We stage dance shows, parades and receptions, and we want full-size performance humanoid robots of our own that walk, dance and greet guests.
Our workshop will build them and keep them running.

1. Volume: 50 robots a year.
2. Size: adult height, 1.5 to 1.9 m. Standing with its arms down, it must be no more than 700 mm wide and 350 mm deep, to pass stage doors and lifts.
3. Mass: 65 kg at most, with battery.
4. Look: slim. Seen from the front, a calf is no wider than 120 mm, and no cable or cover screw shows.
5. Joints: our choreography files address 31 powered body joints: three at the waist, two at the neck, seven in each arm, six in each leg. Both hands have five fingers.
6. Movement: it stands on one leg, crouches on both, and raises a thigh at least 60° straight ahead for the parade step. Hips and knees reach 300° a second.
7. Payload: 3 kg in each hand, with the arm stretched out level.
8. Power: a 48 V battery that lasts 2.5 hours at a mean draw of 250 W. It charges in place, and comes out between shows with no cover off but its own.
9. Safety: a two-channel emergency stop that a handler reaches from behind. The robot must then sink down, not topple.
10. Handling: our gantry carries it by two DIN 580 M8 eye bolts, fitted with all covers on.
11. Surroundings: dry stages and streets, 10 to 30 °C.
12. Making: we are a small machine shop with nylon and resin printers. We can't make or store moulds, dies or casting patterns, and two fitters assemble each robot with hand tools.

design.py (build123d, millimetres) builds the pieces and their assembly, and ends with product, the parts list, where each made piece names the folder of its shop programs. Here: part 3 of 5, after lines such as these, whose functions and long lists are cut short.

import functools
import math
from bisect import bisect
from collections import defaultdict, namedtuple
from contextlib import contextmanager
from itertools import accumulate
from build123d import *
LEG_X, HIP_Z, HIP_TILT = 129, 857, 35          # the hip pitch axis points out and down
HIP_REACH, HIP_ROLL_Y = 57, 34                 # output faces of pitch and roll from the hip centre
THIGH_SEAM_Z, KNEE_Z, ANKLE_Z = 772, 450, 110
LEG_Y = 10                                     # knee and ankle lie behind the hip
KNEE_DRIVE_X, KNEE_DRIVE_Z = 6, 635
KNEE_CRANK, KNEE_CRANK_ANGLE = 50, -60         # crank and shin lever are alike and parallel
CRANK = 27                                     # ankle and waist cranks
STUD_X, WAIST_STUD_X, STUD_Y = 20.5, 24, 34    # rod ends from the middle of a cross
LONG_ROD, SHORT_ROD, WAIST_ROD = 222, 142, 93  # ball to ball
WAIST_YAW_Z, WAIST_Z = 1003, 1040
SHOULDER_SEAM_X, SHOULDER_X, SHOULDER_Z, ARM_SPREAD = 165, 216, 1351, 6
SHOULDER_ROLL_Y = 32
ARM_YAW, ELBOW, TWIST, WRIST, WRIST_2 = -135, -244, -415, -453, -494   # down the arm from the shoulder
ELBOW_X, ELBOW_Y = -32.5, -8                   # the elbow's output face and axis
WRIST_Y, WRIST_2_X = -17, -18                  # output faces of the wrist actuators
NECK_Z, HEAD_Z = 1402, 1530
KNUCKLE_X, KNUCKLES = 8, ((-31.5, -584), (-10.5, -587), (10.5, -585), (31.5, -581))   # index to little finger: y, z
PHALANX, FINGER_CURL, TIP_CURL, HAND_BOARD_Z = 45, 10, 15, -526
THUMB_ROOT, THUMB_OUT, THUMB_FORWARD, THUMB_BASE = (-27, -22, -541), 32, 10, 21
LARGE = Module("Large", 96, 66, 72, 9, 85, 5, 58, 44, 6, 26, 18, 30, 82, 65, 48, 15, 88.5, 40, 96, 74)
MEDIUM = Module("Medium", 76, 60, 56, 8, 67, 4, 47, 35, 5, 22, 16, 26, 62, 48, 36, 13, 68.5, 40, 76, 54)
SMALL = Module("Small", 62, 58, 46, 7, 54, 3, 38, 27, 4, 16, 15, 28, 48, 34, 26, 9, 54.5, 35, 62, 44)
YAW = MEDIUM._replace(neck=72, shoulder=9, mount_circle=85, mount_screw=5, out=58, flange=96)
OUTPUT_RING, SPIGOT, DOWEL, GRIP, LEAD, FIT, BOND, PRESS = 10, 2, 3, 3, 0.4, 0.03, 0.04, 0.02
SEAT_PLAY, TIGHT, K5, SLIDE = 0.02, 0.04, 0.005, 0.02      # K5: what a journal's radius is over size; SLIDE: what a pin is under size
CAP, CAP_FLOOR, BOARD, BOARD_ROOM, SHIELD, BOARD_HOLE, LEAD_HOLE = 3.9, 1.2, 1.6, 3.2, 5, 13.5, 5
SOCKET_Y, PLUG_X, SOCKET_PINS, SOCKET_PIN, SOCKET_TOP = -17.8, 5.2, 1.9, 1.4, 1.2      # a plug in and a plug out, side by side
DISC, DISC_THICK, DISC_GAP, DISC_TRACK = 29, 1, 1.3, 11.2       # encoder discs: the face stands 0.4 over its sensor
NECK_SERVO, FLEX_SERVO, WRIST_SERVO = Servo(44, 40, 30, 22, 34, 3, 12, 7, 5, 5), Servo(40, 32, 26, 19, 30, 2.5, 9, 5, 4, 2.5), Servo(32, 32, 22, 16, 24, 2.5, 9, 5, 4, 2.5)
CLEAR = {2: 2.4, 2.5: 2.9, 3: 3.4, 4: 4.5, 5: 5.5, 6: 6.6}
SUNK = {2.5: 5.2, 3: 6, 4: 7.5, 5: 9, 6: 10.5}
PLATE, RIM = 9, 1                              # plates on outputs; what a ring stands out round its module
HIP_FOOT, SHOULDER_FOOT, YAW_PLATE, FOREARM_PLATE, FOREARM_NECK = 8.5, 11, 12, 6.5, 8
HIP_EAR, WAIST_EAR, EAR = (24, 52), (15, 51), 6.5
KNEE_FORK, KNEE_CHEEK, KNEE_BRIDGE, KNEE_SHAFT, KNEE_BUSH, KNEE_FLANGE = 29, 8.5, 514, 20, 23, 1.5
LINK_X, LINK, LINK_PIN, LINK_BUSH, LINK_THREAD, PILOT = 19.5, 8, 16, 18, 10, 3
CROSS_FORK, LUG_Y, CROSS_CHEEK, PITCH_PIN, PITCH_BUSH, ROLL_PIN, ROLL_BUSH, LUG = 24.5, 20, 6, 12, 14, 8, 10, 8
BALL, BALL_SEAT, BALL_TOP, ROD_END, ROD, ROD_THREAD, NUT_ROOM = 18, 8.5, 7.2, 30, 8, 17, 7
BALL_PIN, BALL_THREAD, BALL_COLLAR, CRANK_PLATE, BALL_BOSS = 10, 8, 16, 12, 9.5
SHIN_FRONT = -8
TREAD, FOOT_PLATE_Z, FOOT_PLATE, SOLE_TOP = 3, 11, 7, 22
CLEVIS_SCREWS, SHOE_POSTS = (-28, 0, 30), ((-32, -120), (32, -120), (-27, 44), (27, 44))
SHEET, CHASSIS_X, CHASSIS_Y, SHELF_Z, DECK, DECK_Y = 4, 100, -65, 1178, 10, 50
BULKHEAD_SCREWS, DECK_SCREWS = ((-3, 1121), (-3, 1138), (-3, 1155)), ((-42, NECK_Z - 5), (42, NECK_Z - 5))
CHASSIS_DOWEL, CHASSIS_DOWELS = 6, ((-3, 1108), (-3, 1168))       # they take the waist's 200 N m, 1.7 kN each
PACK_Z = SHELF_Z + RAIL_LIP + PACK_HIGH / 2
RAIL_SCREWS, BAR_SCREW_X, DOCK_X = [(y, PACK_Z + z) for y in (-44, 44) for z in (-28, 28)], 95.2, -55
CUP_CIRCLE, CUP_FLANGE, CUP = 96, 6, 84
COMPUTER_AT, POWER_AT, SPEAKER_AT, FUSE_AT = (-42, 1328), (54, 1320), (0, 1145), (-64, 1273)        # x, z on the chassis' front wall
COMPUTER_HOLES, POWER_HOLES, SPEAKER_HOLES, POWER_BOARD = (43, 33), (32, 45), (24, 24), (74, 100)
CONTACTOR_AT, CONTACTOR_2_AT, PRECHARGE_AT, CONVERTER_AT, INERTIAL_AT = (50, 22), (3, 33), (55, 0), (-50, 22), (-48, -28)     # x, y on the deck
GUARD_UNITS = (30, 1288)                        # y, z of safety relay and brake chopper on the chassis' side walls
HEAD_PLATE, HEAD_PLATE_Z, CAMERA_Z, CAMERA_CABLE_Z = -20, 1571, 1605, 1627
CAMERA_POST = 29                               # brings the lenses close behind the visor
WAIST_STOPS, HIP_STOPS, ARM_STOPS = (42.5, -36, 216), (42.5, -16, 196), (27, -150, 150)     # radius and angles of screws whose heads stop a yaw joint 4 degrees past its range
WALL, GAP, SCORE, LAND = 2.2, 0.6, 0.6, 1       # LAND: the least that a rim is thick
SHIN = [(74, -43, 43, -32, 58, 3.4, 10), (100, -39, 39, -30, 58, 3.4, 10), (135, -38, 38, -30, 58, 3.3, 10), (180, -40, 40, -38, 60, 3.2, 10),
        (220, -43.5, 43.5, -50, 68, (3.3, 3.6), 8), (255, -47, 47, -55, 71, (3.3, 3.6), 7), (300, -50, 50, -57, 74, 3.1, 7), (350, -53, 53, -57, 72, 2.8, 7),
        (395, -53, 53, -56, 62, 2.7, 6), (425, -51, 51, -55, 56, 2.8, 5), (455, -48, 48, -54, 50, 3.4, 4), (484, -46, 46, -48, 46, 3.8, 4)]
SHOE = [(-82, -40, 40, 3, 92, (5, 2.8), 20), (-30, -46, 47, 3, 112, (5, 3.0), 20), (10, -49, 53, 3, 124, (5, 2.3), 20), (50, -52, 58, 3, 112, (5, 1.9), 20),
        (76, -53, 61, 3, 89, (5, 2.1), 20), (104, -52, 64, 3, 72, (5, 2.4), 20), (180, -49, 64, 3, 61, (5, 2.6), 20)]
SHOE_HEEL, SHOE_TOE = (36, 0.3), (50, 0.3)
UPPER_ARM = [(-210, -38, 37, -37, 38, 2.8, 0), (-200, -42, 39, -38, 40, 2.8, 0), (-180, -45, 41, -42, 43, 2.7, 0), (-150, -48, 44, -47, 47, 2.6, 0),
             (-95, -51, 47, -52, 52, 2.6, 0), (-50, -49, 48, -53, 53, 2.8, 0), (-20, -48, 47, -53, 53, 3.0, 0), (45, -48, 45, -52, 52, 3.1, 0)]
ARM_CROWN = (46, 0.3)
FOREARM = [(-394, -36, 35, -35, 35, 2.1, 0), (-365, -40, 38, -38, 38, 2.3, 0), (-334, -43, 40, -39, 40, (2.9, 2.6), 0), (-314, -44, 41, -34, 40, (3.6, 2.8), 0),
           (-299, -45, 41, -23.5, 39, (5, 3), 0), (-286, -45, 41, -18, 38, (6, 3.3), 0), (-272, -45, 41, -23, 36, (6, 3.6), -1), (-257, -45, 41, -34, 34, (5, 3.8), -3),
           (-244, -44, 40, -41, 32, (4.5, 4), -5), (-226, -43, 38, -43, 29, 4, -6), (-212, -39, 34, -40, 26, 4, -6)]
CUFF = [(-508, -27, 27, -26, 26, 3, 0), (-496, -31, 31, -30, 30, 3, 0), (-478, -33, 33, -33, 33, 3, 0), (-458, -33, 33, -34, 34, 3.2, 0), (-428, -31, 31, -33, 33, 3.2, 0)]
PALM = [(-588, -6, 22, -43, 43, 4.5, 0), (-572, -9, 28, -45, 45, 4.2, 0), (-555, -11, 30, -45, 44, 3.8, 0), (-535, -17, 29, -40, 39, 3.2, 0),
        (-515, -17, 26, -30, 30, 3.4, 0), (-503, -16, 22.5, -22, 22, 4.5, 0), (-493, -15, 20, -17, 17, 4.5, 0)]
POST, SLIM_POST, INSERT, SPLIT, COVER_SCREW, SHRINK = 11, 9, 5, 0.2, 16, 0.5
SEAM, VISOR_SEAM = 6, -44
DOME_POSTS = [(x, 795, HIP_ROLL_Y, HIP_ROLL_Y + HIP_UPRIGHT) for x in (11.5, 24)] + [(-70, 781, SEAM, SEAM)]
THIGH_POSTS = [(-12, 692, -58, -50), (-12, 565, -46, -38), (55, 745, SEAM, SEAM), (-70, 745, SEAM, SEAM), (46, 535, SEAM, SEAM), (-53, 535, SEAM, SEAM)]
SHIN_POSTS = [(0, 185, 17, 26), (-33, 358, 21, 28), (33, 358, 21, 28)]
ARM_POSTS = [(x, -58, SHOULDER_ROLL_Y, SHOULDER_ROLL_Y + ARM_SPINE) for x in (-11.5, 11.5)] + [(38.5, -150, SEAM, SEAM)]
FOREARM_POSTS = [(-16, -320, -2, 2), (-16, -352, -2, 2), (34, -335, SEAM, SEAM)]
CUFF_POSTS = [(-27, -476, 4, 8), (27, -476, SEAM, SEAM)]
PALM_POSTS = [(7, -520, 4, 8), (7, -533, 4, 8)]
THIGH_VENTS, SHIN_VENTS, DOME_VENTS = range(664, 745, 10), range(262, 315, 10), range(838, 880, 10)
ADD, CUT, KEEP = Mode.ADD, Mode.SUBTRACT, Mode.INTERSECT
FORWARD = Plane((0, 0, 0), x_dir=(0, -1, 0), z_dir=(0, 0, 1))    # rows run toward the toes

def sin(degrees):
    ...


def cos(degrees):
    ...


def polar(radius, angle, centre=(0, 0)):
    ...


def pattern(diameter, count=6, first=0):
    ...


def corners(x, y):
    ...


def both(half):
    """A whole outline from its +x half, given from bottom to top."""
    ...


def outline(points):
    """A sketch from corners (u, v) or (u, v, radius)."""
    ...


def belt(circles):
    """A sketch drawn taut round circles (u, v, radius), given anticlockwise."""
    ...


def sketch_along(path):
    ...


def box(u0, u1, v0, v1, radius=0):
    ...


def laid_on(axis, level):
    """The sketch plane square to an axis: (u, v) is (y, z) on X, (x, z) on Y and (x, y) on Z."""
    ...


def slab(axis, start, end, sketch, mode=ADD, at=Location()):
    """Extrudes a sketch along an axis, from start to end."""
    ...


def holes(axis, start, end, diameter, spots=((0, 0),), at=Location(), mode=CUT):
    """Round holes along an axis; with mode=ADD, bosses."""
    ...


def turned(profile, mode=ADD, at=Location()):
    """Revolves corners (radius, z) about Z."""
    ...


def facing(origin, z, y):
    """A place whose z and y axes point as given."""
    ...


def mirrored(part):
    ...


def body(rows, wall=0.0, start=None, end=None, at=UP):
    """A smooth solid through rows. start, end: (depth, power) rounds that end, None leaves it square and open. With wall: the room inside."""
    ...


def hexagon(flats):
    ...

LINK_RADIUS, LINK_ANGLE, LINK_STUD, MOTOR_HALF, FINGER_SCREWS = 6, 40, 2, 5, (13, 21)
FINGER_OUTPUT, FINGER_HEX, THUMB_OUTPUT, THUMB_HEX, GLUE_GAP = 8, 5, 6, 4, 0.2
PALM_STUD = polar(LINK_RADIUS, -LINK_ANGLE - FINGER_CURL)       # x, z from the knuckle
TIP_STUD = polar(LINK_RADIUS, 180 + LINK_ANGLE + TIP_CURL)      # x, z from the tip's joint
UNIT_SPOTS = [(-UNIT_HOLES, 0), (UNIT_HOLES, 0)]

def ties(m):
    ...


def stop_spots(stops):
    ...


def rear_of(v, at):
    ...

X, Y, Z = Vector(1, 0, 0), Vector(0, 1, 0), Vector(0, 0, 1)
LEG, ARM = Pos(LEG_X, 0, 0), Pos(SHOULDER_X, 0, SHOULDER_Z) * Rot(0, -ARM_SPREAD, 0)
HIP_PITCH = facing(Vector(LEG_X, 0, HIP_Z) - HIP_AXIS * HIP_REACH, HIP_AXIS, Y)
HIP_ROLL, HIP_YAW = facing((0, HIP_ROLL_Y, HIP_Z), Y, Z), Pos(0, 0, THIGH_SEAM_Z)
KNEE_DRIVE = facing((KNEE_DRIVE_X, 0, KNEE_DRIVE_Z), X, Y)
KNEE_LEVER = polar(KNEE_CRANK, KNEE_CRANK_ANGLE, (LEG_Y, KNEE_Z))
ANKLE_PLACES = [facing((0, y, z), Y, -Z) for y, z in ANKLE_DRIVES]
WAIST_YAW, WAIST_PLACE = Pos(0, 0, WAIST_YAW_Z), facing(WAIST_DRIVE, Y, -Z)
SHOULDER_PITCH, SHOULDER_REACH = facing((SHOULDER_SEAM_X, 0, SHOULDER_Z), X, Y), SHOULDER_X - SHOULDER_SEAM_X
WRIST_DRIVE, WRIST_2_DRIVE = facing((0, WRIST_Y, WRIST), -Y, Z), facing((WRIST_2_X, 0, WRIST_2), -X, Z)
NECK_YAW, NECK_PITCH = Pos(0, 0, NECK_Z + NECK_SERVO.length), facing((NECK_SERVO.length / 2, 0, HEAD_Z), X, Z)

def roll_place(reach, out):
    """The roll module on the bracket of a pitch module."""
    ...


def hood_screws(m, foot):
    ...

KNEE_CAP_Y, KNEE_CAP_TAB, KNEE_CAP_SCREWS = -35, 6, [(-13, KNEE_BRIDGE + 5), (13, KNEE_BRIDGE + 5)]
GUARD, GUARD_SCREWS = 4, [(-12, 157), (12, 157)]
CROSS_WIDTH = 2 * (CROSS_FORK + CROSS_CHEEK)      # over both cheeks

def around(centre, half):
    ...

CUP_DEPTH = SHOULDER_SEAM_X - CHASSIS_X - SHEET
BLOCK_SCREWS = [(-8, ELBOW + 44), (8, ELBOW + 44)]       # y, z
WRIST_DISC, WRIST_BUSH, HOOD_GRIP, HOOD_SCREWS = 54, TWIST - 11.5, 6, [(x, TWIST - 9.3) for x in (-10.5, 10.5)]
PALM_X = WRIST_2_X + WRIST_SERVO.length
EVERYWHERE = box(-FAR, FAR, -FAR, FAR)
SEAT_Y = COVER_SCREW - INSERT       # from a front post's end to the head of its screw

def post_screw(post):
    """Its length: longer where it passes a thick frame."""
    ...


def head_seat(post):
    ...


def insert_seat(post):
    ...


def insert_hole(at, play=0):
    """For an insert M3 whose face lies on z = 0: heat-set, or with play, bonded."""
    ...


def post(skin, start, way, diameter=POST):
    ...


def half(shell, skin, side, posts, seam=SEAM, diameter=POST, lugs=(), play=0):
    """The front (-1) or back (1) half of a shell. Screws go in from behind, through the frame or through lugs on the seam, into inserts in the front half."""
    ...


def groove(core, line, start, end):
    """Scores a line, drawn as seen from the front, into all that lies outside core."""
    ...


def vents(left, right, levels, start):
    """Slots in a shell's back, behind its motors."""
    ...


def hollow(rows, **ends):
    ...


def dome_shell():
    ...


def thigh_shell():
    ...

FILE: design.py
@functools.cache
def shin_shell():
    with BuildPart() as shell:
        hollow(SHIN)
        slab("Y", -100, 100, outline(both([(70, 60), (70, 424), (49, 424), (46, 412, 2), (41, 412, 3), (35, 432, 30), (29.5, 482, 3)])), KEEP)       # the tongue in front of the knee
        slab("Y", -100, 100, box(-26, 26, 457, 500, 2), CUT)
        slab("X", -100, 100, outline([(-32, 500), (-32, 420), (12, 420), (20, 396, 10), (70, 335), (100, 335), (100, 500)]), CUT)       # the calf's mouth
        slab("X", -100, 100, outline([(-35, 425), (-35, 412.5), (-30.5, 412.5), (-20, 425)]), CUT)       # squares the rear flanks of the notches beside the tongue
        slab("X", -100, 100, box(LEG_Y + 4, 30, 409, 425), CUT)       # and the tips of the back half
        slab("X", -100, 100, belt([(LEG_Y, ANKLE_Z, 34), (100, 150, 0), (100, 500, 0), (-100, 500, 0), (-100, 220, 0)]), KEEP)       # ankle cheeks
        slab("Y", -100, LEG_Y, outline(both([(31, 60), (28.5, 133, 16)])), CUT)       # arch
        slab("Y", LEG_Y, 100, box(-32, 32, 60, 150, 10), CUT)       # over the heel, for the rods
        slab("Y", 45, 100, box(-35, 35, 60, 150, 10), CUT)       # squares that slot's edges
        vents(-18, 18, SHIN_VENTS, 40)
    return shell.part, body(SHIN, WALL / 2)


SHIN_LEAN = 18      # it fits the printer's bed only when it leans


def make_shin_front():
    with BuildPart() as cover:
        add(half(*shin_shell(), -1, SHIN_POSTS, LEG_Y + 4).rotate(Axis.X, SHIN_LEAN))
    return cover.part


def make_shin_back():
    return half(*shin_shell(), 1, SHIN_POSTS, LEG_Y + 4, lugs=SHIN_POSTS[1:])


def arc_band(centre, radius, start, end, wall=2):
    """A strip bent round a centre; radius is its outside."""
    return sketch_along([[Vector(*polar(r, a, centre)) for a in angles] for r, angles in ((radius, (start, (start + end) / 2, end)), (radius - wall, (end, (start + end) / 2, start)))])


def make_knee_cap():
    with BuildPart() as cap:
        slab("X", -25, 25, arc_band((LEG_Y, KNEE_Z), 59, 140, 222))
        for s in (-1, 1):       # ribs
            slab("X", s * 18, s * 22, arc_band((LEG_Y, KNEE_Z), 58, 133, 220, 11))
        slab("Y", KNEE_CAP_Y - KNEE_CAP_TAB, KNEE_CAP_Y, box(-22, 22, KNEE_Z + 30, KNEE_BRIDGE + 10, 2))
        holes("Y", KNEE_CAP_Y - KNEE_CAP_TAB, KNEE_CAP_Y, CLEAR[3], KNEE_CAP_SCREWS)
    return cap.part


def make_ankle_guard():
    with BuildPart() as guard:
        slab("X", -26, 26, arc_band((LEG_Y, ANKLE_Z), 35, 127, 186, WALL))
        slab("Y", SHIN_FRONT - GUARD, SHIN_FRONT, box(-22, 22, ANKLE_Z + 24, 164, 1))
        holes("Y", SHIN_FRONT - GUARD, SHIN_FRONT, CLEAR[3], GUARD_SCREWS)
    return guard.part


def shoe_body(wall):
    return body(SHOE, wall, SHOE_HEEL, SHOE_TOE, FORWARD)


def welt(lift):
    """All that lies under the seam between sole and upper, with the toe's bumper."""
    with BuildPart() as under:
        slab("Z", -10, SOLE_TOP + lift, box(-100, 100, -250, 150))
        slab("Y", -250, -150 + lift, outline([(-34, 10), (52, 10), (52, SOLE_TOP - 1 + lift), (42, SOLE_TOP - 1 + lift, 10), (9, 42 + lift, 30), (-24, SOLE_TOP - 1 + lift, 10), (-34, SOLE_TOP - 1 + lift)]))
    return under.part


@functools.cache
def make_left_shoe():
    with BuildPart() as shoe:
        hollow(SHOE, start=SHOE_HEEL, end=SHOE_TOE, at=FORWARD)
        add(welt(0.3), mode=CUT)
        slab("X", -100, 100, outline([(-60, 150), (-57, 104, 10), (-32, 72, 25), (45, 68, 60), (100, 84), (100, 150)]), CUT)       # the collar stands off the shin, so that the foot can roll
        slab("Y", -100, 0, outline([(-70, 76), (-27, 76, 3), (-11, 102, 8), (17, 102, 8), (33, 76, 3), (70, 76), (70, 130), (-70, 130)]), CUT)       # tongue
        slab("Z", 70, 110, outline([(-31, -66), (-28, -81, 1.5), (-11, -59.5, 5), (3, -62, 30), (17, -59.5, 5), (34.5, -83, 1.5), (37.5, -66), (37.5, -50), (-31, -50)]), CUT)       # squares its rim
        add(Solid.extrude(laid_on("Z", 60) * arc_band((7, -59), 52.3, 229, 303, 1.6), Z * 15) - shoe_body(SCORE), mode=CUT)       # seam across the instep
        for x, y in SHOE_POSTS:
            add(Solid.make_cylinder(SLIM_POST / 2, 45, Plane((x, y, FOOT_PLATE_Z + FOOT_PLATE))) & shoe_body(WALL / 2))
            if y > 0:
                add(Solid.make_box(30, 3, 38, Plane((x - 30 * (x < 0), y - 1.5, SOLE_TOP + 2))) & shoe_body(WALL / 2))
            insert_hole(Pos(x, y, FOOT_PLATE_Z + FOOT_PLATE) * Rot(0, 180, 0))
    return shoe.part


def make_right_shoe():
    return mirrored(make_left_shoe())


@functools.cache
def make_left_sole():
    with BuildPart() as sole:
        add(shoe_body(0))
        add(welt(0), mode=KEEP)
        add(shoe_body(WALL).split(Plane.XY.offset(FOOT_PLATE_Z)), mode=CUT)
        slab("Z", -10, TREAD, EVERYWHERE, CUT)
        holes("Z", 0, FOOT_PLATE_Z, 12, [(0, LEG_Y + y) for y in CLEVIS_SCREWS])
        holes("Z", 0, FOOT_PLATE_Z, CLEAR[3], SHOE_POSTS)
        holes("Z", 0, FOOT_PLATE_Z + FOOT_PLATE - SEAT_Y, 6.2, SHOE_POSTS)
    return sole.part


def make_right_sole():
    return mirrored(make_left_sole())


def make_left_tread():
    with BuildPart() as tread:
        slab("Z", 0, TREAD, belt([(0, 40, 36), (-16, -70, 28), (-10, -135, 30), (24, -135, 30), (24, -70, 28)]))
        holes("Z", 0, TREAD, 7, SHOE_POSTS)
    return tread.part


def make_right_tread():
    return mirrored(make_left_tread())


@functools.cache
def upper_arm_shell():
    with BuildPart() as shell:
        hollow(UPPER_ARM, end=ARM_CROWN)
        slab("Y", -SHOULDER_ROLL_Y - 0.5, SHOULDER_ROLL_Y + 0.5, outline([(-80, -92), (0, -60), (80, -38), (80, 80), (-80, 80)]), CUT)       # forks over the shoulder cap
        slab("Y", -100, 100, outline([(-80, -100), (-50, -84), (-41, -55, 40), (-47, -15), (-80, -15)]), CUT)       # the armpit is cut back to clear the yoke
        slab("X", -55, -38, outline(both([(12, -82), (26, -77), (32, -70), (34, -60), (34, -44), (32, -34)])), CUT)       # squares its rim
        slab("Y", -100, 0, box(-28, 26, -230, -205, 3), CUT)       # notch over the elbow block
        for x in (-26, 23):
            groove(body(UPPER_ARM, SCORE, end=ARM_CROWN), box(x - 0.4, x + 0.4, -206, -178), -60, 0)
    return shell.part, body(UPPER_ARM, WALL / 2, end=ARM_CROWN)


BLOCK, BLOCK_X = 35.5, (ELBOW_X + 2.5, 28)


@functools.cache
def make_left_elbow_block():
    """A band round the elbow module, open at the top where bracket and cable come in."""
    face = ELBOW_X + SMALL.shoulder
    with BuildPart() as block:
        turned([(BLOCK - 2.5, BLOCK_X[0]), (BLOCK, BLOCK_X[0], 1.5), (BLOCK, BLOCK_X[1], 1.5), (BLOCK - 2.5, BLOCK_X[1])], at=Pos(0, ELBOW_Y, ELBOW) * Rot(0, 90, 0))
        slab("X", -19, -16, box(-13, 13, ELBOW + 28, ELBOW + 49, 4))       # tab
        holes("X", -40, 40, 2 * BLOCK - 5, [(ELBOW_Y, ELBOW)])
        slab("X", -40, -19, box(-22, ELBOW_Y + BLOCK + 1, ELBOW + 8, ELBOW + 50), CUT)
        slab("X", 16, 40, box(-6, 6, ELBOW + 20, ELBOW + 50), CUT)       # cable
        holes("X", -19, -16, CLEAR[3], BLOCK_SCREWS)
    return block.part


def make_right_elbow_block():
    return mirrored(make_left_elbow_block())

@functools.cache
def forearm_shell():
    with BuildPart() as shell:
        hollow(FOREARM)
        slab("X", -100, 100, belt([(ELBOW_Y, ELBOW, 30), (-70, ELBOW - 50, 0), (-70, -420, 0), (70, -420, 0), (70, ELBOW - 40, 0)]), KEEP)       # cheeks
        slab("X", BLOCK_X[0] - 1.8, BLOCK_X[1] + 1, outline([(-70, ELBOW - 36), (ELBOW_Y, ELBOW - 37), (70, ELBOW - 30), (70, -200), (-70, -200)]), CUT)
    return shell.part, body(FOREARM, WALL / 2)


def make_wrist_band():
    top, low = FOREARM[0][0] - GAP, TWIST + 1.2
    with BuildPart() as band:
        turned([(35, top), (33.3, low), (NECK_SERVO.d / 2 + 0.6, low), (NECK_SERVO.d / 2 + 0.15, low + 0.6), (NECK_SERVO.d / 2 + 0.15, low + 9), (NECK_SERVO.d / 2 + 2, low + 9),
                (NECK_SERVO.d / 2 + 2, low + 2.5), (31.3, low + 2.5), (32.8, top)])
    return band.part


def make_wrist_hood():
    top, near = TWIST + 0.6, WRIST_Y + FLEX_SERVO.length + FLEX_SERVO.plate

    def solid(wall):
        with BuildPart() as drum:
            turned([(0, top - 4.6 * bool(wall)), (33.2 - wall, top - 4.6 * bool(wall)), (29 - wall, WRIST - 29), (0, WRIST - 29)])
            slab("Y", -40, 40, belt([(0, WRIST, FLEX_SERVO.d / 2 + 1.8 - wall), (34 - wall, WRIST + 24, 0), (34 - wall, top + 1, 0), (wall - 34, top + 1, 0), (wall - 34, WRIST + 24, 0)]), KEEP)
        return drum.part
    with BuildPart() as cap:
        add(solid(0))
        add(solid(1.5), mode=CUT)
        for x, z in HOOD_SCREWS:
            post(solid(0.7), (x, near, z), Y, 8.5)
        holes("Y", near, near + HOOD_GRIP, CLEAR[3], HOOD_SCREWS)
        holes("Y", near + HOOD_GRIP, 40, SUNK[3], HOOD_SCREWS)
        holes("Z", top - 5.6, top, WRIST_DISC + 0.5)
        for start, end in ((-40, WRIST_Y + 0.6), (near + 1.5, 40)):
            slab("Y", start, end, belt([(0, WRIST - 14, 39.6), (-45, WRIST + 8, 0), (-45, WRIST - 60, 0), (45, WRIST - 60, 0), (45, WRIST + 8, 0)]), CUT)       # under the cuff's cheeks
    return cap.part


@functools.cache
def cuff_shell():
    with BuildPart() as shell:
        hollow(CUFF)
        slab("Y", -50, 50, belt([(0, WRIST - 7, 29), (-40, WRIST - 34, 0), (-40, -520, 0), (40, -520, 0), (40, WRIST - 34, 0)]), KEEP)
        slab("Y", -21.5, 21.5, box(-50, 50, WRIST - 14, WRIST + 40), CUT)
        slab("X", -50, 50, belt([(0, WRIST_2, 13), (40, WRIST_2 + 5, 0), (40, -400, 0), (-40, -400, 0), (-40, WRIST_2 + 5, 0)]), KEEP)
        slab("Y", -50, 50, box(WRIST_2_X - 1, 24.5, -530, WRIST_2 + 4), CUT)
        for x in (WRIST_2_X + 1, 19):
            slab("Y", -50, 0, box(x - 1.5, x + 1.5, -530, WRIST_2 + 11, 1.5), CUT)
    return shell.part, body(CUFF, WALL / 2)


THUMB = Pos(*THUMB_ROOT) * Rot(-THUMB_FORWARD, THUMB_OUT, 0)       # the thumb points along -z
THUMB_SOCKET = MOTOR_HALF + 0.15
THENAR = [(7, -12, 13, -11.5, 12, 2.1, 0), (14, -13, 21, -13, 17, 2.1, 0), (22, -12.5, 28, -13, 21, 2.1, 0), (31, -9, 28, -10, 21, 2.1, 0), (40, -2, 22, -3, 17, 2.1, 0)]


@functools.cache
def palm_shell():
    with BuildPart() as shell:
        add(body(PALM))
        add(THUMB * body(THENAR))
        turned([(0, -1.2), (18.8, -1.2), (18.8, -39.6, 2.5), (0, -39.6)], at=WRIST_2_DRIVE)       # drum round the wrist actuator
        add(body(PALM[:-1], 2), mode=CUT)
        holes("Z", -37.4, 0, WRIST_SERVO.d + 1.4, at=WRIST_2_DRIVE)
        slab("Z", -37.4, 0, box(-SEAM, 0, -WRIST_SERVO.d / 2 - 0.3, WRIST_SERVO.d / 2 + 0.3), CUT, WRIST_2_DRIVE)       # the front half slides over it
        holes("Z", 7, 24, 15, at=THUMB, mode=ADD)
        slab("Z", 0, 14.1, outline(corners(THUMB_SOCKET, THUMB_SOCKET)), CUT, THUMB)       # socket of the thumb's motor
        holes("Z", 0, 30, 9.9, at=THUMB)
        slab("Z", 0, 34, box(-1.3, 1.3, -7.6, 7.6), CUT, THUMB)       # leads
        holes("Z", -6, 7, 25, at=THUMB)
        slab("Y", -60, 60, outline([(-40, -569), (13, -569), (19.6, -573), (19.6, -600), (-40, -600)]), CUT)       # knuckles
    return shell.part, body(PALM, 1)


# ---------------------------------------------------------------- fingers: they point along -z and curl toward -x
PROXIMAL = [(-56, -9, 9, -9, 9, 3, 0), (-35, -10.5, 10.5, -9.5, 9.5, 3, 0), (-12, -11, 11, -9.7, 9.7, 3, 0), (11, -10.5, 10.5, -9.7, 9.7, 3.4, 0)]
DISTAL = [(-52, -13, 3, -7.5, 7.5, 2.3, 0), (-34, -11, 6.5, -8.3, 8.3, 2.4, 0), (-22, -10, 8.5, -8.8, 8.8, 2.6, 0), (-10.4, -9.5, 9.5, -9, 9, 2.8, 0)]
THUMB_TIP = [(-34, -10, 10, -9, 9, 2.2, 0), (-20, -11, 10.5, -10, 10, 2.3, 0), (-9.4, -11, 10.5, -10, 10, 2.4, 0)]
FORK, LINK_SHEET = MOTOR_HALF + 1.8, 1.2


def make_finger_base():
    with BuildPart() as phalanx:
        add(body(PROXIMAL))
        groove(body(PROXIMAL, SCORE), box(-20, 20, -13.4, -12.6), -12, 12)
        slab("Y", -12, 12, belt([(0, 0, 10), (-14, -20, 1), (0, -PHALANX, 9.6), (14, -20, 1)]), KEEP)
        slab("Y", -MOTOR_HALF - 0.3, FORK, outline([(-20, 20), (-20, -70), (20, -70), (20, -PHALANX + 7), (8.8, -PHALANX + 7), (5, -25), (8.8, -9), (20, -9), (20, 20)]), CUT)
        slab("Y", -12, 12, hexagon(FINGER_HEX + GLUE_GAP), CUT)
        holes("Y", -12, 12, 3 + GLUE_GAP, [(0, -PHALANX)])
    return phalanx.part


def make_finger_tip():
    with BuildPart() as tip:
        add(body(DISTAL, start=(9, 1)))
        groove(body(DISTAL, SCORE, start=(9, 1)), box(-20, 20, -29, -28.2), -12, 12)
        slab("Y", -MOTOR_HALF, MOTOR_HALF, belt([(0, 0, 8), (-6, -13, 0), (6, -13, 0)]))
        slab("Y", -12, 12, outline([(-14, -20), (-6.5, -10.3), (-14, -10.3)]), CUT)
        holes("Y", -MOTOR_HALF, MOTOR_HALF, LINK_STUD + GLUE_GAP, [TIP_STUD])
        holes("Y", -12, 12, 3.2)
    return tip.part


TIP_PLACE = Rot(0, FINGER_CURL, 0) * Pos(0, 0, -PHALANX) * Rot(0, TIP_CURL, 0)
LINK_ENDS = Vector(PALM_STUD[0], 0, PALM_STUD[1]), (TIP_PLACE * Pos(TIP_STUD[0], 0, TIP_STUD[1])).position


def make_finger_link():
    length = (LINK_ENDS[1] - LINK_ENDS[0]).length
    with BuildPart() as link:
        slab("Z", 0, LINK_SHEET, outline(both([(2.5, -2.5, 2.5), (2.5, 1.04, 2.5), (1.1, 2.44, 1), (1.1, length - 2.44, 1), (2.5, length - 1.04, 2.5), (2.5, length + 2.5, 2.5)])))
        holes("Z", 0, LINK_SHEET, LINK_STUD + 0.2, [(0, 0), (0, length)])
    return link.part


def drive_pin(flats):
    with BuildPart() as pin:
        slab("Z", -9.5, 9.5, hexagon(flats))
    return pin.part


def make_finger_drive_pin():
    return drive_pin(FINGER_HEX)


def make_thumb_drive_pin():
    return drive_pin(THUMB_HEX)


def make_thumb_base():
    """Two forks across each other: it swings about x at its root, and the tip bends about y."""
    with BuildPart() as base:
        add(body([(-31, -11, 10, -9.5, 9.5, 2.6, 0), (-12, -11.5, 11, -10, 10, 2.4, 0), (8, -11.5, 11, -10, 10, 2.6, 0)]))
        slab("X", -12, 12, belt([(0, 0, 6.5), (-12, -2, 0), (-12, -40, 0), (12, -40, 0), (12, -2, 0)]), KEEP)
        slab("Y", -12, 12, belt([(0, -THUMB_BASE, 9), (14, -12, 0), (14, 10, 0), (-14, 10, 0), (-14, -12, 0)]), KEEP)
        slab("X", -MOTOR_HALF - 0.3, MOTOR_HALF + 0.3, belt([(0, 0, 5.8), (14, 0, 0), (14, 12, 0), (-14, 12, 0), (-14, 0, 0)]), CUT)
        slab("Y", -MOTOR_HALF - 0.3, MOTOR_HALF + 0.3, belt([(0, -THUMB_BASE, 5.8), (-14, -THUMB_BASE - 2, 0), (-14, -40, 0), (14, -40, 0), (14, 4 - THUMB_BASE, 0)]), CUT)
        slab("Y", -12, 12, hexagon(THUMB_HEX + GLUE_GAP), CUT, Rot(0, 0, 90))
        slab("Y", -12, 12, hexagon(THUMB_HEX + GLUE_GAP), CUT, Pos(0, 0, -THUMB_BASE))
        slab("Z", 4 - THUMB_BASE, 0, box(-1.3, 1.3, -7.6, 7.6), CUT)       # lead of the tip's motor
    return base.part


def make_thumb_tip():
    with BuildPart() as tip:
        add(body(THUMB_TIP, start=(9, 1)))
        slab("Y", -12, 12, outline([(14, -20), (14, -9.3), (6.2, -9.3)]), CUT)
        slab("Z", -14.1, 0, outline(corners(THUMB_SOCKET, THUMB_SOCKET)), CUT)
        holes("Z", -26.5, 0, 9.9)
    return tip.part


# ---------------------------------------------------------------- the limbs' half shells
@functools.cache
def make_left_hip_dome_front():
    return half(*dome_shell(), -1, DOME_POSTS)


def make_right_hip_dome_front():
    return mirrored(make_left_hip_dome_front())


@functools.cache
def make_left_hip_dome_back():
    return half(*dome_shell(), 1, DOME_POSTS)


def make_right_hip_dome_back():
    return mirrored(make_left_hip_dome_back())


@functools.cache
def make_left_thigh_front():
    return half(*thigh_shell(), -1, THIGH_POSTS)


def make_right_thigh_front():
    return mirrored(make_left_thigh_front())


@functools.cache
def make_left_thigh_back():
    return half(*thigh_shell(), 1, THIGH_POSTS)


def make_right_thigh_back():
    return mirrored(make_left_thigh_back())


@functools.cache
def make_left_upper_arm_front():
    return half(*upper_arm_shell(), -1, ARM_POSTS)


def make_right_upper_arm_front():
    return mirrored(make_left_upper_arm_front())


@functools.cache
def make_left_upper_arm_back():
    return half(*upper_arm_shell(), 1, ARM_POSTS)


def make_right_upper_arm_back():
    return mirrored(make_left_upper_arm_back())


@functools.cache
def make_left_forearm_front():
    return half(*forearm_shell(), -1, FOREARM_POSTS, diameter=SLIM_POST)


def make_right_forearm_front():
    return mirrored(make_left_forearm_front())


@functools.cache
def make_left_forearm_back():
    return half(*forearm_shell(), 1, FOREARM_POSTS, diameter=SLIM_POST)


def make_right_forearm_back():
    return mirrored(make_left_forearm_back())


@functools.cache
def make_left_cuff_front():
    return half(*cuff_shell(), -1, CUFF_POSTS, diameter=8)


def make_right_cuff_front():
    return mirrored(make_left_cuff_front())


@functools.cache
def make_left_cuff_back():
    return half(*cuff_shell(), 1, CUFF_POSTS, diameter=8)


def make_right_cuff_back():
    return mirrored(make_left_cuff_back())


@functools.cache
def make_left_palm_front():
    return half(*palm_shell(), -1, PALM_POSTS, diameter=SLIM_POST)


def make_right_palm_front():
    return mirrored(make_left_palm_front())


@functools.cache
def make_left_palm_back():
    return half(*palm_shell(), 1, PALM_POSTS, diameter=SLIM_POST)


def make_right_palm_back():
    return mirrored(make_left_palm_back())


# ================================================================ putting it together
places, bodies, joins, joints, loops, couples, drives, cables, tools = defaultdict(list), defaultdict(list, pelvis=[]), [], [], [], [], [], [], []
benches = [[]]      # the order of assembly, and the groups that are being built aside


LOCKED = " with thread lock"       # screws that clamp less than their diameter, and those of pivots and stops


def numbers(vector):
    return [round(v, 4) + 0 for v in vector]


class Side:
    """Takes places as they are on the left, in a limb's coordinates, and enters them for the left, the right or the middle."""

    def __init__(self, name="", frame=Location(), sign=0):
        self.name, self.frame, self.sign = name, frame, sign or (-1 if name == "right" else 1)

    def __call__(self, word):
        return f"{self.name} {word}".strip()

    def own(self, piece):
        return self(piece).capitalize()

    def within(self, frame):
        return Side(self.name, self.frame * frame, self.sign)

    def unmirrored(self, at):
        """For what both hands share: on the right it is turned half round about z."""
        here = self.within(at)
        return Side(self.name, facing(here.point((0, 0, 0)), here.way(Z), here.way(Y) * self.sign), 1)

    def point(self, p):
        x, y, z = (self.frame * Pos(Vector(p))).position
        return Vector(self.sign * x, y, z)

    def way(self, v):
        return (self.point(v) - self.point((0, 0, 0))).normalized()

    def copy(self, piece, at, body):
        here = self.within(at)
        places[piece].append(facing(here.point((0, 0, 0)), here.way(Z), here.way(Y)))
        bodies[body].append(f"{piece}-{len(places[piece])}")
        return bodies[body][-1]

    def step(self, names, way=None, travel=0):
        """way: where it comes from, or a list of straight moves from its place outward."""
        if isinstance(way, list):
            benches[-1].append({"put": names, "path": [numbers(self.way(v) * Vector(v).length) for v in way]})
        else:
            benches[-1].append({"put": names, "from": numbers(self.way(way)), "travel": travel} if way is not None else {"put": names})

    def put(self, piece, body, way=None, travel=0, at=Location(), join=None):
        name = self.copy(piece, at, body)
        self.step([name], way, travel)
        if join:
            joins.append([name, *join])
        return name

    def screws(self, piece, body, at, spots=((0, 0),), level=0, join=None):
        """Screws or inserts that bear on z = level of a place."""
        names = [self.copy(piece, at * Pos(*spot, level), body) for spot in spots]
        self.within(at).step(names, Z, 45)
        joins.extend([name, *join] for name in names if join)
        return names

    @contextmanager
    def aside(self, name, way=None, travel=0):
        benches.append([])
        yield
        steps = benches.pop()
        benches[0].append({"group": self(name), "steps": steps})
        self.step(["@" + self(name)], way, travel)

    def hinge(self, name, on, moves, at, axis, span=None, kind="hinge"):
        joints.append({"name": self(name), "type": kind, "on": on, "moves": moves, "at": numbers(self.point(at)), "axis": numbers(self.way(axis) * self.sign)})
        if span:
            joints[-1]["range"] = span

    def drive(self, joint, by, rating, **more):
        drives.append({"joint": self(joint), "by": by, **dict(zip(("rated", "peak", "speed"), rating)), **more})

    def bearing(self, kind, at, outer, inner, seat, shaft, travel=30, way=Z):
        """outer, inner: the bodies of the two rings; seat: the copy that the outer one is bonded into; shaft: the one that the inner is pressed onto."""
        rings = [self.copy(f"{kind} bearing outer ring", at, outer), self.copy(f"{kind} bearing inner ring", at, inner)]
        self.within(at).step(rings, way, travel)
        joins.extend([ring, other, how] for ring, other, how in zip(rings, (seat, shaft), ("glue", "press")) if other)
        return rings


Gearing = namedtuple("Gearing", "module name motor ratio input output fixed")
PLANETARY, STRAIN_WAVE = ("sun gear", "planet carrier", "ring gear"), ("wave generator", "flexspline", "circular spline")
HIP_GEARS, HEAVY_GEARS = Gearing(LARGE, "Large", "Large", 25, *PLANETARY), Gearing(LARGE, "Heavy", "Large", 40, *PLANETARY)
LEG_GEARS, YAW_GEARS = Gearing(MEDIUM, "Medium", "Medium", 36, *PLANETARY), Gearing(YAW, "Yaw", "Medium", 36, *PLANETARY)
SHOULDER_GEARS, ARM_GEARS = Gearing(MEDIUM, "Shoulder", "Shoulder", -80, *STRAIN_WAVE), Gearing(SMALL, "Small", "Small", -80, *STRAIN_WAVE)
# N m rated and at peak, degrees a second
HIP_RATING, YAW_RATING, SHOULDER_RATING, ARM_RATING = (50, 160, 600), (35, 100, 600), (34, 70, 480), (22, 43, 540)
HEAVY_RATING = (79, 200, 375)       # hip roll and knee: 2.2 N m x 40 x 0.9; standing on one leg asks 70 N m of hip roll
NECK_RATING, TWIST_RATING, FLEX_RATING, WRIST_RATING, FINGER_RATING, THUMB_RATING = (4, 10, 360), (4, 10, 720), (4.5, 10, 480), (2.4, 5, 720), (0.8, 1.5, 150), (0.4, 0.8, 150)


def module(side, g, joint, at, case, output, way=None, turn=0, sense=1):
    """Builds a drive module aside and screws it to its ring. case, output: the bodies of its two ends. Gives stator and rotor."""
    m, s, rotor_body = g.module, side.within(at), side(joint + " rotor")
    out, rear = Rot(0, 0, turn), -m.length
    with s.aside(joint + " module", way or -Z, 110):
        housing = s.put(f"{m.name} motor case", case)
        stator = s.put(f"{g.motor} stator", case, -Z, 40, join=(housing, "glue"))
        front = s.bearing("Rotor", Pos(0, 0, -m.gears - 2.5), case, rotor_body, housing, None, 40, -Z)
        shaft = s.put(f"{m.name} rotor shaft", rotor_body, -Z, 50, join=(front[1], "press"))
        rotor = s.put(f"{g.motor} rotor", rotor_body, -Z, 40, join=(shaft, "glue"))
        s.bearing("Rotor", Pos(0, 0, rear + 9.6), case, rotor_body, None, shaft, 20, -Z)       # it floats in the end shield
        s.put(f"{m.name} end shield", case, -Z, 20)
        driving = s.put(f"{g.name} {g.input}", rotor_body, Z, 15, join=(shaft, "press"))       # pressed on by its own hub; the rest of the reducer then slides over it
        s.put("Rotor encoder disc", rotor_body, -Z, 15, Pos(0, 0, rear + CAP + BOARD + DISC_GAP), (shaft, "press"))       # while the shaft's nose can still stand on the anvil
        unit = [s.copy(f"{g.name} {g.fixed}", Location(), case), s.copy(f"{g.name} output bearing outer ring", Location(), case),
                s.copy(f"{g.name} output bearing inner ring", out, output), s.copy(f"{g.name} {g.output}", out, output)]
        s.step(unit, Z, 30)
        tube = s.put(f"{m.name} cable tube", output, -Z, 70, join=(unit[2], "glue"))       # it cures with the cap's bush on its other end
        with s.aside(joint + " driver", -Z, 15):
            board = s.put(f"{m.name} driver board", case, at=Pos(0, 0, rear + CAP + BOARD) * Rot(0, 180, 0))
            s.put("Driver socket", case, -Z, 10, Pos(0, SOCKET_Y, rear + CAP), (board, "solder"))
        s.put("Output encoder disc", output, -Z, 10, Pos(0, 0, rear + CAP - DISC_GAP), (tube, "press"))       # a puller takes it off to change the board
        with s.aside(joint + " cap", -Z, 15):
            cap = s.put(f"{m.name} module cap", case)
            s.put("Tube bush", case, -Z, 5, Pos(0, 0, rear), (cap, "press"))
            if m is not SMALL:
                s.put(f"{m.name} thermal pad", case, Z, 5, Pos(0, 0, rear + CAP_FLOOR), (cap, "glue"))
        s.screws(f"Tie screw M3x{m.tie}", case, Pos(0, 0, rear + 1.7) * Rot(0, 180, 0), ties(m))
        s.step([s.copy("Driver plug", Pos(x, SOCKET_Y, rear - SOCKET_TOP), case) for x in (-PLUG_X, PLUG_X)], -Z, 10)
    s.screws(f"Screw M{m.mount_screw}x10{LOCKED * (m is not SMALL)}", case, Location(), pattern(m.mount_circle), GRIP - m.shoulder)
    s.hinge(joint + " rotor", case, rotor_body, (0, 0, -m.gears), Z)
    couples.append({"follows": rotor_body, "drive": side(joint), "ratio": g.ratio * sense, "between": [driving, unit[3]], "unit": True})
    return [stator, rotor]


def stop_screws(s, m, stops, body, at):
    s.screws(f"Screw M{m.out_screw}x{m.out_screw + 1}{LOCKED}", body, at, stop_spots(stops), -1)


def cable_bush(s, d, body, at, level, plate):
    s.within(at).put(f"Cable bush {d}", body, Z, 12, Pos(0, 0, level), (plate, "glue"))


def on_output(s, m, piece, body, at, place=Location(), grip=GRIP):
    """A piece goes onto a module's output and is screwed there."""
    name = s.copy(piece, place, body)
    s.within(at).step([name], Z, 40)
    output_screws(s, m, body, at, grip)
    return name


def output_screws(s, m, body, at, grip=GRIP):
    s.screws(f"Screw M{m.out_screw}x{10 if grip == GRIP else 12}{LOCKED * (grip == GRIP)}", body, at, pattern(m.out_circle), grip)


def servo_screws(s, v, body, at, circle, plate=None, thick=0):
    """plate: the copy whose pilot bore gets a cable bush."""
    s.screws("Screw M3x10" if v is NECK_SERVO else "Button screw M2.5x6", body, at, pattern(circle, 4, 45), v.grip)
    if plate:
        cable_bush(s, v.pilot, body, at, thick or v.plate, plate)


def servo(s, v, at, case, output, way=Z):
    kind = {NECK_SERVO: "Neck and twist", FLEX_SERVO: "Flexion", WRIST_SERVO: "Wrist"}[v]
    pair = [s.copy(f"{kind} actuator case", at, case), s.copy(f"{kind} actuator output", at, output)]
    s.within(at).step(pair, way, 60)
    return pair


def with_inserts(s, piece, body, way, travel, seats, at=Location()):
    with s.aside(piece.lower().removeprefix(s.name + " ") + " with inserts", way, travel):
        cover = s.put(piece, body, at=at)
        for seat in seats:
            s.screws("Insert M3", body, at * seat, join=(cover, "glue" if piece == "Visor" else "press"))       # in PA12 the knurl is melted in, not pressed
    return cover


def post_screws(s, body, posts):
    names = [s.copy(f"Screw M3x{post_screw(p)}", facing((p[0], head_seat(p), p[1]), Y, Z), body) for p in posts]
    s.step(names, Y, 150)


def insert_seats(posts):
    return [insert_seat(p) for p in posts if p[2] is not None]


def shells(s, front, back, body, posts, way=Y):
    pair = with_inserts(s, front, body, -Y, 180, insert_seats(posts)), s.put(back, body, way, 180)
    post_screws(s, body, posts)
    return pair


def limb_shells(s, name, body, posts):
    shells(s, s.own(name + " front"), s.own(name + " back"), body, posts)


def pitch_and_roll(s, name, g, pitch, reach, out, foot, cap_body, moves, turn):
    """Bracket, roll module and black cap on the output of a pitch module."""
    m, here = g.module, s.within(pitch)
    on_output(here, m, f"{name.capitalize()} bracket", cap_body, Location())
    motor = module(here, g, f"{name} roll", roll_place(reach, out), cap_body, moves, turn=turn, sense=-1)
    spots, near = hood_screws(m, foot), out - m.shoulder
    with_inserts(here, s.own(f"{name} cap"), cap_body, -Y, 90, [facing((x, near, z), Y, Z) for x, z in spots])
    here.screws("Screw M3x10", cap_body, facing((0, near + 4, 0), Y, Z), spots)
    return motor


def cross(s, frame, fork_body, block_body):
    """Bushes, block and pitch pin go into a fork at the origin. The roll pin will key the pitch pin to the block."""
    for k in (1, -1):
        s.put("Pitch bush", fork_body, [X * (-9 * k), Z * -40], at=Rot(0, 90 * k, 0) * Pos(0, 0, CROSS_FORK), join=(frame, "press"))
    block = s.put("Cross block", block_body, -Z, 40)
    pin = s.put("Pitch pin", block_body, X, 80, Rot(0, 90, 0) * Pos(0, 0, CROSS_WIDTH / 2))
    s.put("E-clip", block_body, Y, 25, Rot(0, 90, 0) * Pos(0, 0, -CROSS_WIDTH / 2 - 1.225), (pin, "snap"))
    return block


def bushes(s, clevis, body):
    """Flanged bushes, here and in the forks, are drawn in from the inside by a bolt through their bore."""
    for k in (1, -1):
        s.put("Roll bush", body, [Y * (-12 * k), Z * 30], at=facing((0, k * LUG_Y, 0), Y * k, Z), join=(clevis, "press"))


def roll_pin(s, block, body):
    s.put("Roll pin", body, -Y, 70, facing((0, -LUG_Y - LUG - 0.2, 0), -Y, Z), (block, "press"))


def crank_pose(at, reach, stud, length):
    """Turns a crank, which points along x to the side of reach, until its rod has that length. Gives its turn and the middle of its ball."""
    angle = 0
    for _ in range(20):
        ball = at.position + Vector(reach * CRANK * cos(angle), CRANK_PLATE + BALL_SEAT, CRANK * sin(angle))
        rise = math.sqrt(length ** 2 - (ball.X - stud.X) ** 2 - (ball.Y - stud.Y) ** 2)
        angle = math.degrees(math.asin((stud.Z + rise - at.position.Z) / CRANK))
    return Rot(0, 0, reach * (90 - angle)), ball


def rod_drive(s, name, kind, at, turn, ball, stud, length, link):
    """A rod with its two ends between a crank and a stud of link."""
    body, crank, along, out = s(name + " rod"), s(name + " crank"), (ball - stud).normalized(), X * math.copysign(1, stud.X)
    with s.aside(name + " rod", Y + out * 0.3, 60):
        s.put(kind, body, at=facing(stud, along, along.cross(X)))
        for centre, axis, shank, owner in ((ball, Y, -along, crank), (stud, out, along, link)):
            eye = (axis - shank * axis.dot(shank)).normalized()
            s.put("Jam nut M6", body, -shank, 20, facing(centre + shank * ROD_END, shank, eye))
            s.step([s.copy("Rod end", facing(centre, eye, shank), body), s.copy("Rod end ball", facing(centre, axis, Z), owner)], -shank, 20)
    for centre, axis, owner in ((ball, Y, crank), (stud, out, link)):
        s.screws("Ball pin", owner, facing(centre, axis, Z), level=BALL_TOP)       # with thread lock
    s.hinge(name + " rod", crank, body, ball, along, kind="ball")
    loops.append({"between": [body, link], "at": numbers(s.point(stud)), "axis": numbers(s.way(along)), "type": "ball"})


def crank_drive(s, name, at, turn, case):
    motor = module(s, LEG_GEARS, name + " crank", at, case, s(name + " crank"), turn=turn.orientation.Z)
    on_output(s, MEDIUM, "Crank", s(name + " crank"), at * turn, at * turn)
    s.hinge(name + " crank", case, s(name + " crank"), at.position, Y)
    return motor


def pelvis():
    s = Side()
    s.put("Pelvis block", "pelvis")
    for side in (Side("left", HIP_PITCH), Side("right", HIP_PITCH)):
        with side.aside("hip pitch drive", Z, 80):
            side.put("Hip mount", "pelvis")
            motor = module(side, HIP_GEARS, "hip pitch", Location(), "pelvis", side("hip"), sense=-1)
        side.screws("Screw M5x12" + LOCKED, "pelvis", Location(), corners(*HIP_EAR), GRIP - LARGE.shoulder)
        side.hinge("hip pitch", "pelvis", side("hip"), (0, 0, 0), -Z, [-30, 115])
        side.drive("hip pitch", motor, HIP_RATING)
    with s.aside("waist yaw drive", Z, 80):
        s.put("Waist mount", "pelvis", at=WAIST_YAW)
        stop_screws(s, YAW, WAIST_STOPS, "pelvis", WAIST_YAW)
        motor = module(s, YAW_GEARS, "waist yaw", WAIST_YAW, "pelvis", "waist")
    s.screws("Screw M5x16", "pelvis", WAIST_YAW, corners(*WAIST_EAR), -1)
    s.hinge("waist yaw", "pelvis", "waist", WAIST_YAW.position, Z, [-90, 90])
    s.drive("waist yaw", motor, (35, 100, 360))


def leg(name):
    s = Side(name, LEG)
    hip, dome, thigh, shin, block, foot = (s(b) for b in ("hip", "hip dome", "thigh", "shin", "ankle cross", "foot"))
    motor = pitch_and_roll(Side(name), "hip", HEAVY_GEARS, HIP_PITCH, HIP_REACH, HIP_ROLL_Y, HIP_FOOT, hip, dome, -90 - HIP_TILT)
    s.hinge("hip roll", hip, dome, HIP_ROLL.position, -Y, [-25, 45])       # on the canted pitch axis the thigh rises straight ahead to 72 degrees; level, it stands 12 degrees out
    s.drive("hip roll", motor, HEAVY_RATING)

    crank, link, crank_at = s("knee crank"), s("knee link"), KNEE_DRIVE * Rot(0, 0, KNEE_CRANK_ANGLE + 180)
    with s.aside("thigh with its modules", Y, 150):
        frame = s.put(s.own("thigh frame"), thigh)
        for k in (1, -1):
            s.put("Knee bush", thigh, [X * (-12 * k), Z * -50], at=Pos(k * KNEE_FORK, LEG_Y, KNEE_Z) * Rot(0, 90 * k, 0), join=(frame, "press"))
        stop_screws(s, YAW, HIP_STOPS, thigh, HIP_YAW)
        motor = module(s, YAW_GEARS, "hip yaw", HIP_YAW, thigh, dome, [Z * -12, X * 90], sense=-1)
        s.drive("hip yaw", motor, YAW_RATING)
        s.drive("knee", module(s, HEAVY_GEARS, "knee crank", KNEE_DRIVE, thigh, crank, turn=KNEE_CRANK_ANGLE + 180), HEAVY_RATING)
        on_output(s, LARGE, "Knee crank", crank, crank_at, crank_at)
        cable_bush(s, 16, dome, HIP_YAW, YAW_PLATE, on_output(s, YAW, "Hip yaw bracket", dome, HIP_YAW))
        s.put("Knee cap", thigh, -Y, 80)
        s.screws("Screw M3x12", thigh, facing((0, KNEE_CAP_Y - KNEE_CAP_TAB, 0), -Y, Z), KNEE_CAP_SCREWS)
    output_screws(s, LARGE, dome, HIP_ROLL)
    s.hinge("hip yaw", dome, thigh, HIP_YAW.position, Z, [-45, 45])
    s.hinge("knee crank", thigh, crank, KNEE_DRIVE.position, X)

    ankle, motors = s.within(Pos(0, LEG_Y, ANKLE_Z)), []
    rods = [(word, kind, at, *crank_pose(at, k, stud, length), stud, length) for word, kind, at, k, length in
            (("inner ankle", "Long rod", ANKLE_PLACES[0], -1, LONG_ROD), ("outer ankle", "Short rod", ANKLE_PLACES[1], 1, SHORT_ROD))
            for stud in [Vector(k * STUD_X, LEG_Y + STUD_Y, ANKLE_Z)]]
    with s.aside("shin with its ankle", [Y * 20 - Z * 40, Z * -100]):
        bone = s.put("Shin frame", shin)
        motors = [crank_drive(s, word, at, turn, shin) for word, _, at, turn, *_ in rods]
        middle = cross(ankle, bone, shin, block)
        with ankle.aside("ankle clevis with bushes", -Z, 50):
            bushes(ankle, ankle.put("Ankle clevis", foot), foot)
        roll_pin(ankle, middle, block)
        for rod in rods:
            rod_drive(s, *rod, foot)
        s.put("Ankle guard", shin, -Y, 50)
        s.screws("Screw M3x10", shin, facing((0, SHIN_FRONT - GUARD, 0), -Y, Z), GUARD_SCREWS)
    # Each range holds with the other joint at 0; past -40 degrees of pitch the cranks give only part of the roll
    ankle.hinge("ankle pitch", shin, block, (0, 0, 0), X, [-50, 25])
    ankle.hinge("ankle roll", block, foot, (0, 0, 0), Y, [-25, 25])
    s.drive("ankle pitch", motors[0], (70, 150, 460), **{"with": s("ankle roll")})       # the cranks run at 600 degrees a second, and turn 1.3 degrees for each degree of pitch
    s.drive("ankle roll", motors[1], (45, 100, 540), **{"with": s("ankle pitch")})

    knee, wide = s.within(Pos(0, LEG_Y, KNEE_Z)), KNEE_FORK + KNEE_CHEEK + 0.2
    knee.put("Knee shaft", shin, X, 100, Rot(0, 90, 0) * Pos(0, 0, wide))
    knee.screws("Set screw M4x5" + LOCKED, shin, facing((0, 0, 0), Y, Z), level=(KNEE_SHAFT - SLIDE) / 2 + 5)
    knee.put("Knee washer", shin, -X, 20, Rot(0, -90, 0) * Pos(0, 0, wide))
    knee.screws("Button screw M6x12" + LOCKED, shin, Rot(0, -90, 0), level=wide + 2)
    knee.hinge("knee", thigh, shin, (0, 0, 0), X, [0, 130])
    low, high = Vector(LINK_X, *KNEE_LEVER), Vector(LINK_X, *polar(KNEE_CRANK, KNEE_CRANK_ANGLE, (0, KNEE_DRIVE_Z)))
    with s.aside("knee link with bushes", [X, Y * 80]):
        bar = s.put("Knee link", link, at=facing(low, X, high - low))
        for eye in (low, high):
            s.put("Link bush", link, X, 20, facing(eye, X, Z), (bar, "press"))
    for eye, owner in ((low, shin), (high, crank)):
        s.screws("Link pin", owner, facing(eye, X, Z), level=LINK + 0.1)       # with thread lock
    s.hinge("knee link", crank, link, high, X)
    loops.append({"between": [link, shin], "at": numbers(s.point(low)), "axis": [1, 0, 0]})


def shoe(s):
    foot, below = s("foot"), Rot(0, 180, 0)
    with_inserts(s, s.own("shoe"), foot, -Z, 110, [Pos(x, y, FOOT_PLATE_Z + FOOT_PLATE) * below for x, y in SHOE_POSTS])
    s.put("Foot plate", foot, -Z, 40)
    s.screws("Screw M6x16", foot, Pos(0, LEG_Y, FOOT_PLATE_Z) * below, [(0, y) for y in CLEVIS_SCREWS])
    sole = s.put(s.own("sole"), foot, -Z, 50)
    s.screws("Screw M3x16", foot, Pos(0, 0, FOOT_PLATE_Z + FOOT_PLATE - SEAT_Y) * below, SHOE_POSTS)
    s.put(s.own("tread"), foot, -Z, 10, join=(sole, "glue"))

def torso():
    s, waist = Side(), Side(frame=Pos(0, 0, WAIST_Z))
    with waist.aside("waist yoke with bushes", Z, 40):
        yoke = waist.put("Waist yoke", "waist")
        bushes(waist, yoke, "waist")
        cable_bush(s, 16, "waist", WAIST_YAW, PLATE, yoke)
    output_screws(s, YAW, "waist", WAIST_YAW)
    stud = Vector(WAIST_STUD_X, STUD_Y, WAIST_Z)
    turn, ball = crank_pose(WAIST_PLACE, -1, stud, WAIST_ROD)
    with s.aside("bulkhead with its modules", Z, 60):
        frame = s.put("Bulkhead", "torso")
        motors = [crank_drive(Side(name), "waist", WAIST_PLACE, turn, "torso") for name in ("left", "right")]
        block = cross(waist, frame, "torso", "waist cross")
    roll_pin(waist, block, "waist cross")
    for name in ("left", "right"):
        rod_drive(Side(name), "waist", "Waist rod", WAIST_PLACE, turn, ball, stud, WAIST_ROD, "waist")
    # Each range holds with the other joint at 0; past 22 degrees of pitch the covers leave only part of the roll
    waist.hinge("waist roll", "waist", "waist cross", (0, 0, 0), Y, [-20, 20])
    waist.hinge("waist pitch", "waist cross", "torso", (0, 0, 0), X, [-15, 30])
    s.drive("waist pitch", motors[0], (70, 200, 360), **{"with": "waist roll"})
    s.drive("waist roll", motors[1], (58, 165, 360), **{"with": "waist pitch"})

    inside, outside = facing((0, CHASSIS_Y, 0), Y, Z), facing((0, CHASSIS_Y - SHEET, 0), -Y, Z)
    on_wall = lambda at, spot: Pos(spot[0], 0, spot[1]) * at
    sides = [Side(name) for name in ("left", "right")]
    with s.aside("chassis with electronics", -Y, 150):
        chassis = s.put("Chassis", "torso")
        for side in sides:
            side.screws("Clinch nut M5", "torso", facing((CHASSIS_X, 0, SHOULDER_Z), -X, Z), pattern(CUP_CIRCLE, 4, 45), join=(chassis, "press"))
        posts = [s.copy("Standoff M3x8", Pos(0, -SHEET, 0) * on_wall(inside, spot), "torso") for spot in around(POWER_AT, POWER_HOLES)]
        s.step(posts, -Y, 20)
        joins.extend([name, chassis, "press"] for name in posts)
        s.put("Power board", "torso", Y, 140, on_wall(inside, POWER_AT) * Pos(0, 0, 8 - SHEET))
        s.screws("Screw M3x8", "torso", on_wall(inside, POWER_AT), corners(*POWER_HOLES), 8 - SHEET + BOARD)
        s.put("Computer", "torso", Y, 140, on_wall(inside, COMPUTER_AT))
        s.screws("Screw M3x10", "torso", on_wall(outside, COMPUTER_AT), corners(*COMPUTER_HOLES))
        s.put("Logic fuse", "torso", Y, 140, on_wall(inside, FUSE_AT))
        s.screws("Screw M3x10", "torso", on_wall(outside, FUSE_AT), UNIT_SPOTS)
        s.put("Loudspeaker", "torso", -Y, 30, on_wall(outside, SPEAKER_AT))
        s.screws("Screw M3x10", "torso", on_wall(inside, SPEAKER_AT), corners(*SPEAKER_HOLES))
        s.put("Battery dock", "torso", Y, 140, on_wall(inside, (DOCK_X, PACK_Z)))
        s.screws("Screw M3x10", "torso", on_wall(outside, (DOCK_X, PACK_Z)), UNIT_SPOTS)
        for side, unit, turn in zip(sides, ("Brake chopper", "Safety relay"), (0, 180)):
            side.put(unit, "torso", -X, 40, facing((CHASSIS_X, *GUARD_UNITS), -X, Z))
            side.screws("Screw M3x10", "torso", facing((CHASSIS_X + SHEET, *GUARD_UNITS), X, Z), UNIT_SPOTS)
            s.put("Battery rail", "torso", Y, 140, Pos(0, 0, PACK_Z) * Rot(0, turn, 0))
            side.screws("Screw M4x10" + LOCKED, "torso", Plane.YZ.offset(CHASSIS_X + SHEET).location, RAIL_SCREWS)
    top, under = Pos(0, 0, NECK_Z), Pos(0, 0, NECK_Z - DECK) * Rot(0, 180, 0)
    with s.aside("deck with its units", Y, 130):
        deck = s.put("Top deck", "torso")
        neck = servo(s, NECK_SERVO, NECK_YAW, "torso", "neck")
        servo_screws(s, NECK_SERVO, "torso", rear_of(NECK_SERVO, NECK_YAW), NECK_SERVO.rear_circle, deck, DECK)
        for piece, spot, on, other in (("Inertial unit", INERTIAL_AT, top, under), ("Precharge unit", PRECHARGE_AT, top, under), ("Contactor", CONTACTOR_AT, under, top), ("Contactor", CONTACTOR_2_AT, under, top),
                                       ("Converter", CONVERTER_AT, under, top)):
            s.put(piece, "torso", Z if on is top else -Z, 50, Pos(*spot) * on)
            s.screws("Screw M3x16", "torso", Pos(*spot) * other, UNIT_SPOTS)
    for side in sides:
        side.screws("Chassis dowel", "torso", Plane.YZ.offset(CHASSIS_X + SHEET - 12).location, CHASSIS_DOWELS, join=(frame, "press"))
        side.screws("Screw M5x12" + LOCKED, "torso", Plane.YZ.offset(CHASSIS_X + SHEET).location, BULKHEAD_SCREWS + DECK_SCREWS)
        here = side.within(SHOULDER_PITCH)
        with here.aside("shoulder pitch drive", Z, 30):
            here.put("Shoulder mount", "torso")
            motor = module(here, SHOULDER_GEARS, "shoulder pitch", Location(), "torso", side("shoulder"), sense=-1)
        here.screws("Screw M5x12" + LOCKED, "torso", Location(), pattern(CUP_CIRCLE, 4, 45), CUP_FLANGE - CUP_DEPTH)
        here.hinge("shoulder pitch", "torso", side("shoulder"), (0, 0, 0), -Z, [-60, 170])
        side.drive("shoulder pitch", motor, SHOULDER_RATING)

    v = NECK_SERVO
    bracket = s.put("Neck bracket", "neck", Z, 20)
    servo_screws(s, v, "neck", NECK_YAW, v.out_circle, bracket)
    nod = servo(s, v, NECK_PITCH, "neck", "head")
    servo_screws(s, v, "neck", rear_of(v, NECK_PITCH), v.rear_circle, bracket)
    frame = s.put("Head frame", "head", X, 70)
    servo_screws(s, v, "head", NECK_PITCH, v.out_circle, frame)
    cable_bush(s, v.pilot, "head", facing((0, HEAD_PLATE, CAMERA_CABLE_Z), Y, Z), 0, frame)
    s.put("Camera stand", "head", -Y, 40, facing((0, HEAD_PLATE - 5, CAMERA_Z), -Y, Z))
    s.put("Stereo camera", "head", -Y, 40, facing((0, HEAD_PLATE - 5 - CAMERA_POST, CAMERA_Z), -Y, Z))
    s.screws("Screw M3x40", "head", facing((0, HEAD_PLATE, CAMERA_Z), Y, Z), UNIT_SPOTS)
    for joint, on, moves, at, span, by in (("neck yaw", "torso", "neck", NECK_YAW, [-70, 70], neck), ("neck pitch", "neck", "head", NECK_PITCH, [-25, 35], nod)):
        s.within(at).hinge(joint, on, moves, (0, 0, 0), Z, span)
        s.drive(joint, by, NECK_RATING)


def finger(s, word, at, hand):
    s, forward, base, tip, link = s.unmirrored(at), Y * -s.sign, s(word), s(word + " tip"), s(word + " link")
    motor = [s.copy("Finger motor", Location(), hand), s.copy("Finger motor output", Rot(0, FINGER_CURL, 0), base)]
    s.step(motor, -X, 30)
    s.screws("Screw M2x8", hand, Plane.YZ.offset(PALM_X + WRIST_SERVO.plate - KNUCKLE_X).location, [(0, z) for z in FINGER_SCREWS])
    first, last = (end + Y * (MOTOR_HALF + 0.3) for end in LINK_ENDS)
    s.put("Finger link", link, [Y * 2, Z * -80], at=facing(first, Y, last - first))
    with s.aside(word + " tip with its stud", [Y * -1.6, Z * -80]):
        end = s.put("Finger tip", tip, at=TIP_PLACE)
        s.put("Finger stud", tip, Y, 15, TIP_PLACE * Pos(TIP_STUD[0], MOTOR_HALF + 1.5, TIP_STUD[1]) * Rot(90, 0, 0), (end, "glue"))
    phalanx = s.put("Finger base", base, X - Z * 0.6, 60, Rot(0, FINGER_CURL, 0))
    s.put("Finger drive pin", base, forward, 25, Rot(0, FINGER_CURL, 0) * Rot(90, 0, 0), (phalanx, "glue"))
    s.put("Finger pin", base, forward, 25, TIP_PLACE * Pos(0, 8, 0) * Rot(90, 0, 0), (phalanx, "glue"))
    s.hinge(word, hand, base, (0, 0, 0), Y, [-FINGER_CURL, 80 - FINGER_CURL])
    s.hinge(word + " tip", base, tip, TIP_PLACE.position, Y)
    s.hinge(word + " link", hand, link, first, Y)
    loops.append({"between": [link, tip], "at": numbers(s.point(last)), "axis": numbers(s.way(Y))})
    s.drive(word, motor, FINGER_RATING)
